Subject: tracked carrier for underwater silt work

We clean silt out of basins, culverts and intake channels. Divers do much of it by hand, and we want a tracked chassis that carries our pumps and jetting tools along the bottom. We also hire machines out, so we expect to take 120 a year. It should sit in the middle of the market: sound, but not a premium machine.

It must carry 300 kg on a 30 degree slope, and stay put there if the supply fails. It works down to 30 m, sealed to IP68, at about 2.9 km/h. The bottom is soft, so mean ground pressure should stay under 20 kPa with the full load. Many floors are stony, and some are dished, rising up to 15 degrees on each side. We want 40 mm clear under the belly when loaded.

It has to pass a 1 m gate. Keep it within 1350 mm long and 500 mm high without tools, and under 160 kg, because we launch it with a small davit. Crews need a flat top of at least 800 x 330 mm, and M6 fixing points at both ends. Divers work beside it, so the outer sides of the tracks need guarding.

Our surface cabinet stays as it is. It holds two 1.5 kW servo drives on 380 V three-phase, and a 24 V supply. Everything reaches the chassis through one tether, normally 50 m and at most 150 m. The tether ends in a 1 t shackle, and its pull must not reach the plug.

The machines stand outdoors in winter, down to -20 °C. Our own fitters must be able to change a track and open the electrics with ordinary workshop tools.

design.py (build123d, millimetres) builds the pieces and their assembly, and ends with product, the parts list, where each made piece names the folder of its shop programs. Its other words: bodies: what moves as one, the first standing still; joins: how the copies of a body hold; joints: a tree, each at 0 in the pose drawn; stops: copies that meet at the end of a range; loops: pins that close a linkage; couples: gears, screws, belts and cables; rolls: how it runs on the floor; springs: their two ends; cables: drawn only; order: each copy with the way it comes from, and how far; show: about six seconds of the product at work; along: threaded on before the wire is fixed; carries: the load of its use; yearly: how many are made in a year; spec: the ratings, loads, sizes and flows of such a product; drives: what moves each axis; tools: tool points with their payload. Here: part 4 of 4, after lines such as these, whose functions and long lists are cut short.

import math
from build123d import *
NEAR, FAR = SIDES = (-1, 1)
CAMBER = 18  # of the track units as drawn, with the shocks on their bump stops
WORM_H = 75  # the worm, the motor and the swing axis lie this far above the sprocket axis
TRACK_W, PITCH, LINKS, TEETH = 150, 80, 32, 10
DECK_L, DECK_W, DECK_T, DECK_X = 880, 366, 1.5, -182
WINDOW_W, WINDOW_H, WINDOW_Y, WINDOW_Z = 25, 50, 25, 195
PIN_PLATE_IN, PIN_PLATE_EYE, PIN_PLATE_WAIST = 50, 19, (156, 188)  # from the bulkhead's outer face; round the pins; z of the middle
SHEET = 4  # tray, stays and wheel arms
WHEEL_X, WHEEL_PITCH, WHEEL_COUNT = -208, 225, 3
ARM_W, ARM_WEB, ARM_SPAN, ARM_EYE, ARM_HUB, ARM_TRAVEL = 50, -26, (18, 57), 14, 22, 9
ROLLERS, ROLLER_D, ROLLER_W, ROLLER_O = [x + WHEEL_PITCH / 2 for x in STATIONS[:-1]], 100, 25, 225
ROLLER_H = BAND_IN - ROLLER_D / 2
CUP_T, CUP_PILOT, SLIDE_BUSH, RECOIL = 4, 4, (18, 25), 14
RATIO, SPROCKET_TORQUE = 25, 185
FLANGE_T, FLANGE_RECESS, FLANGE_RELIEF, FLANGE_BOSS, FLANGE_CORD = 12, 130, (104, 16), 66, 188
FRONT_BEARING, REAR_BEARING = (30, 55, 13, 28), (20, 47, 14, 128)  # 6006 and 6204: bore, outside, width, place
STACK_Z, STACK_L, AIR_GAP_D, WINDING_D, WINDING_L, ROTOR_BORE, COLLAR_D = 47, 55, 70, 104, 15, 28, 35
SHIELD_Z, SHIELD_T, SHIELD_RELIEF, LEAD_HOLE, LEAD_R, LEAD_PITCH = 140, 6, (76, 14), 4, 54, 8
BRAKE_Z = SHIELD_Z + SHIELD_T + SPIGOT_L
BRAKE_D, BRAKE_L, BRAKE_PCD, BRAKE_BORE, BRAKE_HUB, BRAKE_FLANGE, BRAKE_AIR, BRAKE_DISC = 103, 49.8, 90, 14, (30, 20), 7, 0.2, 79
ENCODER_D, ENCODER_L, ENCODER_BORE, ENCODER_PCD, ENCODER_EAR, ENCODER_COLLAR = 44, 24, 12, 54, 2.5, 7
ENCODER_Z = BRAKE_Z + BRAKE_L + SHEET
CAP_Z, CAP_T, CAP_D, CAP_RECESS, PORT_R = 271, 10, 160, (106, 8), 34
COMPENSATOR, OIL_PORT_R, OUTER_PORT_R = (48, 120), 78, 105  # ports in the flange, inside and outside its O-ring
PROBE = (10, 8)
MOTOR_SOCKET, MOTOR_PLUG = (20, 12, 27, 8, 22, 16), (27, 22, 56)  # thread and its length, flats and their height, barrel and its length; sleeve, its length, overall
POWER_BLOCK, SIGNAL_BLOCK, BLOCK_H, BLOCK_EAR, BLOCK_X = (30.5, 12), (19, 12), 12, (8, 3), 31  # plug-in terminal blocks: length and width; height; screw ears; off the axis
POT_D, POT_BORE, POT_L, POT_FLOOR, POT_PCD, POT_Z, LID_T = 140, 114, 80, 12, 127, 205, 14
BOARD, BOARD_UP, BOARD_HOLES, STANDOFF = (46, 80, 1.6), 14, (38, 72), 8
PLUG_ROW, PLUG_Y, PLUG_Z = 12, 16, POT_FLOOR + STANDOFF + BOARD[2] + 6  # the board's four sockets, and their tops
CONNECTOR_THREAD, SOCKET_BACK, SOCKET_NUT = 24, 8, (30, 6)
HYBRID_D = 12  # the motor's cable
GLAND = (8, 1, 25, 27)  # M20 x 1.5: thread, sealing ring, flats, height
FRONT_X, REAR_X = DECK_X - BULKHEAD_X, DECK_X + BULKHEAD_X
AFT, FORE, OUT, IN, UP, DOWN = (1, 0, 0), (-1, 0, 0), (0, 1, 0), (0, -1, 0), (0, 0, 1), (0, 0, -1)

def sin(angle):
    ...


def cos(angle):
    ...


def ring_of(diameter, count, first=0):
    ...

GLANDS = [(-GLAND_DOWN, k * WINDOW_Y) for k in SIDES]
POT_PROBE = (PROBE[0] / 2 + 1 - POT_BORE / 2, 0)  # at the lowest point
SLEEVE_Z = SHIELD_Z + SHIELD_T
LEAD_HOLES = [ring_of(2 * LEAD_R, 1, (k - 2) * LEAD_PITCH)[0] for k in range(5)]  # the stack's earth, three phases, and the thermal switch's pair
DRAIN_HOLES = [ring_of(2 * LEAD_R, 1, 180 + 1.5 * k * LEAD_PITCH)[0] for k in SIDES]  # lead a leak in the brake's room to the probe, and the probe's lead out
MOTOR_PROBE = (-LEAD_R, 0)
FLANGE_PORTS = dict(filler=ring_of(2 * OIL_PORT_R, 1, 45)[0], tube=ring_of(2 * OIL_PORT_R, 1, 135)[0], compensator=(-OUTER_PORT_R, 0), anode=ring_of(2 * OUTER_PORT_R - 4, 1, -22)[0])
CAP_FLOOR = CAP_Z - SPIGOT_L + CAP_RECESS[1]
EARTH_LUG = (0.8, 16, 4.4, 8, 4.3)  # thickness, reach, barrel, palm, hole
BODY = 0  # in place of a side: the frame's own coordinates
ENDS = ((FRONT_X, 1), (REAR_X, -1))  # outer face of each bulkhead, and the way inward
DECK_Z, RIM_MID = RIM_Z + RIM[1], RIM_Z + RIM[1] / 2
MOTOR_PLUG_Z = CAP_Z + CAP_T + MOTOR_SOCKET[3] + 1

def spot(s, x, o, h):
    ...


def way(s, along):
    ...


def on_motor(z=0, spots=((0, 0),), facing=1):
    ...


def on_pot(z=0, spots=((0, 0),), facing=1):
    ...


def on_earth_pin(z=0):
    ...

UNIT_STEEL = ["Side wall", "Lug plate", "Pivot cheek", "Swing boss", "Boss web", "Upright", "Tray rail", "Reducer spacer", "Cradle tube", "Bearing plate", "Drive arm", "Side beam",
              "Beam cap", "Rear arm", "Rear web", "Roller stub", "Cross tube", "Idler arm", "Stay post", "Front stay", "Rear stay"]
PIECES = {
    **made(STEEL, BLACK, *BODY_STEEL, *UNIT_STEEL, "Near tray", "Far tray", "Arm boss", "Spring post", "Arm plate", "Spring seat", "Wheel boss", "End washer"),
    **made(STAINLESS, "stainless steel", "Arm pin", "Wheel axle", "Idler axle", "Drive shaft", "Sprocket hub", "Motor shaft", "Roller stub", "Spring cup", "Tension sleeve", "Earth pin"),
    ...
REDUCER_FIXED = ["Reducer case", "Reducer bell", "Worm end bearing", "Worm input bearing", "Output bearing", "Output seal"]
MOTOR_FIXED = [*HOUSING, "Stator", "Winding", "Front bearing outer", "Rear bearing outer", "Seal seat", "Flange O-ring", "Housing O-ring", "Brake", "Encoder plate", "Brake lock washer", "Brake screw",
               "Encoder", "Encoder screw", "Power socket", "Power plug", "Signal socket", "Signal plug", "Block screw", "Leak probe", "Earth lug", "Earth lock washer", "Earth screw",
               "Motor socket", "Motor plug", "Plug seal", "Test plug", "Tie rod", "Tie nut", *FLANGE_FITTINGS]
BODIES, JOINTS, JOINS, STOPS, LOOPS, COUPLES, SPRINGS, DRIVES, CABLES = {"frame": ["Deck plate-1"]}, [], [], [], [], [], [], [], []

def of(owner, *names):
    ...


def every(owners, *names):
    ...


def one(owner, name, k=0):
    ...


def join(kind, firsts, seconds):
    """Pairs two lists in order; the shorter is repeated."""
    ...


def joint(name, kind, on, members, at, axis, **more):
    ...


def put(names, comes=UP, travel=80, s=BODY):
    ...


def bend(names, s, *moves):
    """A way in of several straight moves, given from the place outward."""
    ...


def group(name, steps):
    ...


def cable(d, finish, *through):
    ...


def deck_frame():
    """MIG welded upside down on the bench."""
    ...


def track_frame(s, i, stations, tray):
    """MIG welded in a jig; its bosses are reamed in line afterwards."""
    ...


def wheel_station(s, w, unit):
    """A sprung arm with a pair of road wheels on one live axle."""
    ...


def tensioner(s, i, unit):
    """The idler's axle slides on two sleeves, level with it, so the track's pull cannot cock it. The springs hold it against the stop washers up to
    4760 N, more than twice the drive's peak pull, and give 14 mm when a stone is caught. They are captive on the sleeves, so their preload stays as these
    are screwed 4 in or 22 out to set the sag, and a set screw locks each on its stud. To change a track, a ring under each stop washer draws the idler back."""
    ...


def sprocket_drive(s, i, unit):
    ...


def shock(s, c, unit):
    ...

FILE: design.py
def track_unit(s, i):
    unit, tray = ("near", "far")[i], ("Near tray-1", "Far tray-1")[i]
    stations, ends = range(i * WHEEL_COUNT, (i + 1) * WHEEL_COUNT), (2 * i, 2 * i + 1)
    members = [tray, *every(stations, "Arm boss", "Spring post", "Arm bush", "Wheel spring", "Rebound washer", "Rebound lock washer", "Rebound screw"), *every(ends, "Swing bush"), *every([c + 4 for c in ends], "Eye screw", "Eye nut"),
               *of(i, *UNIT_STEEL, *REDUCER_FIXED, *MOTOR_FIXED, "Stay nut", "Cover", "Cover screw", "Track", "Roller washer", "Roller circlip", "Tension stud", "Tension sleeve", "Sleeve set screw", "Recoil spring",
                   "Stop washer", "Stop lock washer", "Stop screw", "Flange bearing", "Bearing washer", "Bearing bolt", "Bearing nut", "Side lock washer", "Side bolt", "Foot screw", "Flange bolt", "Flange nut")]
    joint(unit, "hinge", "frame", members, spot(s, DECK_X, 0, WORM_H), (s, 0, 0), range=[-CAMBER, 0])
    rollers = [(f"roller {k}", name) for k, name in enumerate(of(i, "Top roller"), 1)]
    for (roller, name), x in zip(rollers, ROLLERS):
        joint(f"{unit} {roller}", "hinge", unit, [name], spot(s, x, ROLLER_O, ROLLER_H), s * way(s, OUT))
    STOPS.append({"joint": unit, "at": -CAMBER, "between": [one(i, "Lug plate"), "Bulkhead-1"]})
    STOPS.append({"joint": unit, "at": 0, "between": of(ends[0], "Shock rod", "Shock body")})
    join("press", of(i, "Swing boss"), every(ends, "Swing bush"))
    join("press", every(ends, "Swing pin"), every((0, 1), "Bulkhead"))
    join("snap", every(ends, "Swing pin"), every(ends, "Swing clip"))
    join("snap", of(i, "Roller stub"), of(i, "Roller circlip"))
    front, rear = (of(c, "Swing bush") for c in ends)
    steps = [*track_frame(s, i, stations, tray), put([front[0], rear[1]], FORE, 20), put([front[1], rear[0]], AFT, 20), *sprocket_drive(s, i, unit),
             *[step for w in stations for step in wheel_station(s, w, unit)], *[put(of(i, name), OUT, 40, s) for name in ("Top roller", "Roller washer", "Roller circlip")], *tensioner(s, i, unit)]
    riders = [("idler", one(i, "Idler")), *rollers, *[(f"wheels {w % WHEEL_COUNT + 1}", one(w, "Road wheel")) for w in stations]]
    COUPLES.extend({"follows": f"{unit} {name}", "drive": f"{unit} sprocket", "between": [wheel, one(i, "Sprocket")], "belt": one(i, "Track")} for name, wheel in riders)
    pins, clips = every(ends, "Swing pin"), every(ends, "Swing clip")
    return [group(unit, steps), put([f"@{unit}"], OUT, 200, s), bend(of(i, "Thrust washer"), BODY, (0, 0, 110), (0, 150 * s, 0)), put([pins[0]], FORE, 70), put([pins[1]], AFT, 70),
            *[bend([clip], BODY, (0, 0, 110), (-150 * k, 0, 0)) for clip, (_, k) in zip(clips, ENDS)],
            *[step for c in ends for step in shock(s, c, unit)],
            {"put": of(i, "Track"), "in_place": "wound"},  # the endless track is levered on over the drawn-back idler
            put(of(i, "Cover"), OUT, s=s), put(of(i, "Cover screw"), OUT, s=s)]

def junction():
    standoffs, screws = every(range(4), "Standoff"), every(range(4), "Board screw")
    return [group("pot", [{"put": ["Junction pot-1"]}, put(every((0, 1), "Pot gland", "Pot gland ring"), FORE), put(["Pot probe-1"], AFT), put(standoffs, AFT), put(["Junction board-1"], AFT), put(screws, AFT)]),
            group("lid", [{"put": ["Junction lid-1"]}, put(["Lid O-ring-1"], FORE, 20), put(["Tether socket-1"], AFT), put(["Socket nut-1"], FORE, 30),
                          put(every((0, 1), "Lid socket"), FORE, 30), put(every(range(4), "Lid socket screw"), FORE, 30), put(every((0, 1), "Lid plug"), FORE, 30)]),
            put(["Earth O-ring-1"], AFT, 20), put(["@pot"], AFT), put(every(range(4), "Pot washer"), FORE, 5), put(every(range(4), "Pot screw"), FORE, 22),
            *[put([name], AFT) for name in ("Hull lug-1", "Hull lock washer-1", "Hull screw-1")], put(["@lid"], AFT), put(every(range(4), "Lid washer"), AFT), put(every(range(4), "Lid screw"), AFT)]


def wiring(s, i):
    unit, housing, pot = ("near", "far")[i], on_motor()[i], on_pot()[0]
    contacts, (inlet_x, inlet_y) = POT_L + LID_T + SOCKET_BACK, GLANDS[1 - i]
    side = math.copysign(1, inlet_y)

    def point(body, origin, at, heading):
        return [body, (origin * Pos(at)).position, (origin * Pos(heading)).position - origin.position]

    def in_motor(x, y, z, heading=DOWN):
        return point(unit, housing, (x, y, z), heading)

    def in_pot(x, y, z, heading=UP):
        return point("frame", pot, (x, y, z), heading)

    def loop(inside, radius, angles, z0, z1):
        """Slack that lets a cap or lid be lifted clear: it lies round the axis, anticlockwise if the angles rise."""
        turn = math.copysign(1, angles[1] - angles[0])
        return [inside(radius * cos(a), radius * sin(a), z0 + (z1 - z0) * k / (len(angles) - 1), (-turn * sin(a), turn * cos(a), 0)) for k, a in enumerate(angles)]

    winding, plugs, terminals = STACK_Z + STACK_L + WINDING_L - 3, ENCODER_Z + 2 * BLOCK_H, ENCODER_Z + BLOCK_H / 2
    power, signal, lug = BLOCK_X + POWER_BLOCK[1] / 2, -BLOCK_X - SIGNAL_BLOCK[1] / 2, (EARTH_LUG[1], -PORT_R, CAP_FLOOR - EARTH_LUG[2] / 2)
    cable(HYBRID_D, "black rubber", in_pot(inlet_x, inlet_y, POT_FLOOR + 2, DOWN), in_pot(inlet_x, inlet_y, -GLAND[3], DOWN),
          ["frame", (REAR_X - PIN_PLATE_IN, s * WINDOW_Y, PIN_PLATE_WAIST[1] + HYBRID_D), FORE], in_motor(0, 0, MOTOR_PLUG_Z + MOTOR_PLUG[2]))
    cable(6, "black plastic", in_motor(*FLANGE_PORTS["compensator"], FLANGE_T + COMPENSATOR[1] + 10, UP), in_motor(*ring_of(2 * OUTER_PORT_R, 1, 135)[0], SLEEVE_Z), in_motor(*FLANGE_PORTS["tube"], FLANGE_T + 18))  # oil
    for k, ((x, y), colour) in enumerate(zip(LEAD_HOLES, ("green-yellow", "brown", "black", "grey"))):  # the stack's earth, and the phases
        cable(2.6, f"{colour} plastic", in_motor(0.9 * x, 0.9 * y, winding, UP), in_motor(x, y, REAR_BEARING[3], UP), in_motor(x, y, ENCODER_Z - SHEET, UP), in_motor(power, (k - 1.5) * 7.62, terminals, FORE))
    cable(2.6, "white plastic", in_motor(*[0.9 * v for v in LEAD_HOLES[-1]], winding, UP), in_motor(*LEAD_HOLES[-1], REAR_BEARING[3], UP), in_motor(*LEAD_HOLES[-1], ENCODER_Z - SHEET, UP),
          *loop(in_motor, LEAD_R, (60, 150), terminals, terminals), in_motor(signal, 8.5, terminals, AFT))  # thermal switch
    cable(1.5, "blue plastic", in_motor(*MOTOR_PROBE, REAR_BEARING[3] - PROBE[1]), in_motor(*DRAIN_HOLES[1], REAR_BEARING[3], UP), in_motor(*DRAIN_HOLES[1], ENCODER_Z, UP), in_motor(signal, -7, terminals, AFT))  # leak probe
    cable(3, "black plastic", in_motor(1 - BRAKE_D / 2, 9, BRAKE_Z + BRAKE_L - 20, (-1, 0, 2)), in_motor(-LEAD_R - 0.5, 9, ENCODER_Z - SHEET, UP), in_motor(signal, 6.5, terminals, AFT))  # brake
    cable(4.5, "grey plastic", in_motor(-10, -ENCODER_D / 2 + 2, ENCODER_Z + ENCODER_L - 5, IN), in_motor(-30, -36, terminals + 6, FORE), in_motor(signal, -4, terminals, OUT))  # encoder: its supply, clock and data pairs
    cable(5, "orange plastic", in_motor(3, 0, CAP_FLOOR), *loop(in_motor, 45, (80, 170, 260, 330), CAP_FLOOR - 10, plugs + 14), in_motor(BLOCK_X, 0, plugs))  # phases and earth, to their plug
    cable(4, "grey plastic", in_motor(-3, 0, CAP_FLOOR), *loop(in_motor, 45, (260, 350, 440, 510), CAP_FLOOR - 16, plugs + 8), in_motor(-BLOCK_X, 0, plugs))  # signals, to their plug
    cable(2.5, "green-yellow plastic", in_motor(0, -4, CAP_FLOOR), in_motor(24, -18, CAP_FLOOR - 6, (1, -1, 0)), in_motor(*lug, FORE))  # the housing's earth
    block, board = -s * BLOCK_X, inlet_y * PLUG_Y / WINDOW_Y
    cable(6, "orange plastic", in_pot(inlet_x, inlet_y, POT_FLOOR + 2), *loop(in_pot, 46, [side * a for a in ((170, 260, 330) if block > 0 else (80, -10, -100))], PLUG_Z + 10, PLUG_Z + 16), in_pot(block, 0, POT_L - 2 * BLOCK_H))  # phases and earth
    cable(4, "orange plastic", in_pot(block + s * POWER_BLOCK[1] / 2, 0, POT_L - BLOCK_H + 2, (s, 0, -1)), in_pot(-4 * s, 0, POT_L - 6), in_pot(-4 * s, 0, contacts))  # on to the tether's socket
    cable(4, "grey plastic", in_pot(inlet_x + 3, inlet_y, POT_FLOOR + 2), in_pot(inlet_x + 3, inlet_y, PLUG_Z + 4), in_pot(BOARD_UP - PLUG_ROW, board, PLUG_Z, DOWN))  # J2, J3
    cable(4, "grey plastic", in_pot(BOARD_UP + PLUG_ROW, board, PLUG_Z), *loop(in_pot, 38, [side * a for a in (80, 170, 260)], PLUG_Z + 22, PLUG_Z + 26), in_pot(0, -4 * side, POT_L - 6), in_pot(0, -4 * side, contacts))  # J1, J4
    if s == NEAR:
        cable(2.5, "green-yellow plastic", point("frame", on_earth_pin(), (EARTH_LUG[1], 0, EARTH_LUG[2] / 2), AFT), in_pot(36, 34, PLUG_Z + 12), in_pot(block, 11, POT_L - 2 * BLOCK_H))  # the hull's earth
        cable(1.5, "blue plastic", in_pot(*POT_PROBE, POT_FLOOR + PROBE[1]), in_pot(-20, 0, PLUG_Z + 8, AFT), in_pot(BOARD_UP, 0, PLUG_Z, DOWN))  # the pot's probe, to J5


def drive(near, far, seconds, springs=None):
    return {"move": {"near sprocket": -360 * near, "far sprocket": -360 * far, "roll": (near + far) / 2 * TEETH * PITCH, **(springs or {})}, "seconds": seconds}


ORDER = deck_frame() + track_unit(NEAR, 0) + track_unit(FAR, 1) + junction()
wiring(NEAR, 0)
wiring(FAR, 1)

product = {
    "name": "Underwater tracked chassis",
    "yearly": 120,
    "pieces": PIECES,
    "bodies": BODIES,
    "joins": JOINS,
    "joints": JOINTS,
    "stops": STOPS,
    "loops": LOOPS,
    "couples": COUPLES,
    "springs": SPRINGS,
    "drives": DRIVES,
    # Everything is fed through the tether from the surface box, which is a cabinet of its own and is left out.
    # 380 V, three phases: two 1.5 kW servo drives in the box, 3.5 A each and 6 A at peak; four 1.5 mm2 cores a motor, earth included, run from the tether socket by a plug
    #   on the lid, the 12 mm hybrid cable, the motor's underwater plug and a plug behind the brake to the windings, the stack and the housing. The pin in the pot's floor earths the hull.
    #   The box has a 10 A breaker and a 30 mA type B earth-leakage trip; its stop button drops the drives' contactor and the brakes.
    # 24 V, 2.2 A: the box's supply, by 1.5 mm2 cores (2 V lost in 50 m) and the socket's 0.34 mm2 tails to J1 of the junction board, and through its 3 A fuse F1.
    #   The brakes need 21.6 V to release: in longer tethers the feed and the brakes' returns are 4 mm2 to 100 m, and 6 mm2 to 150 m.
    # 5 V, 0.5 A: converter U1 on the board, behind diode D1, to both encoders (0.15 A each) by J2, J3 and the hybrid cables.
    # Brakes, 24 V, 1.04 A each: fed from F1 by J2 and J3, clamped by D2 and D3; the drives' brake outputs switch their returns on J1.
    # Encoders: a clock pair and a data pair each, by J2 and J3 to J4 and the drives, which can read the rotors' angles at any time. Thermal switches in the windings: by J2 and J3 to J1.
    # Leak probes, under each winding and in the pot: by J2, J3 and J5 to Q1, Q2 and Q3, whose collectors pull the box's alarm inputs on J1 and J4. There is no fan: the water cools the housings.
    "cables": CABLES,
    "rolls": {"along": FORE, "wheels": []},
    "order": ORDER,
    "tools": [{"on": "Deck plate-1", "at": (DECK_X, 0, DECK_Z + DECK_T), "payload_kg": 300}],
    "carries": [{"on": ["Deck plate-1"], "newtons": 2940}],
    "show": [drive(1, 1, 1.6), drive(2, 2, 1.6, {"near arm 1": ARM_TRAVEL, "near arm 2": ARM_TRAVEL / 2, "near recoil": -RECOIL / 2, "far": -4}),
             drive(2.5, 1.5, 1.2, {"near arm 1": 0, "near arm 2": 0, "near recoil": 0, "far": 0, "near": -4}), drive(1.5, 0.5, 1.6, {"near": 0})],
    "spec": {"size": [1228, 927, None], "grams": 140000, "volts": 380, "watts": 3000, "ip": 68,
             "loads": [{"joint": "near sprocket", "newton_metres": SPROCKET_TORQUE}, {"in": "Motor barrel-1", "bar": 3}]},  # 30 m of water presses from outside
}
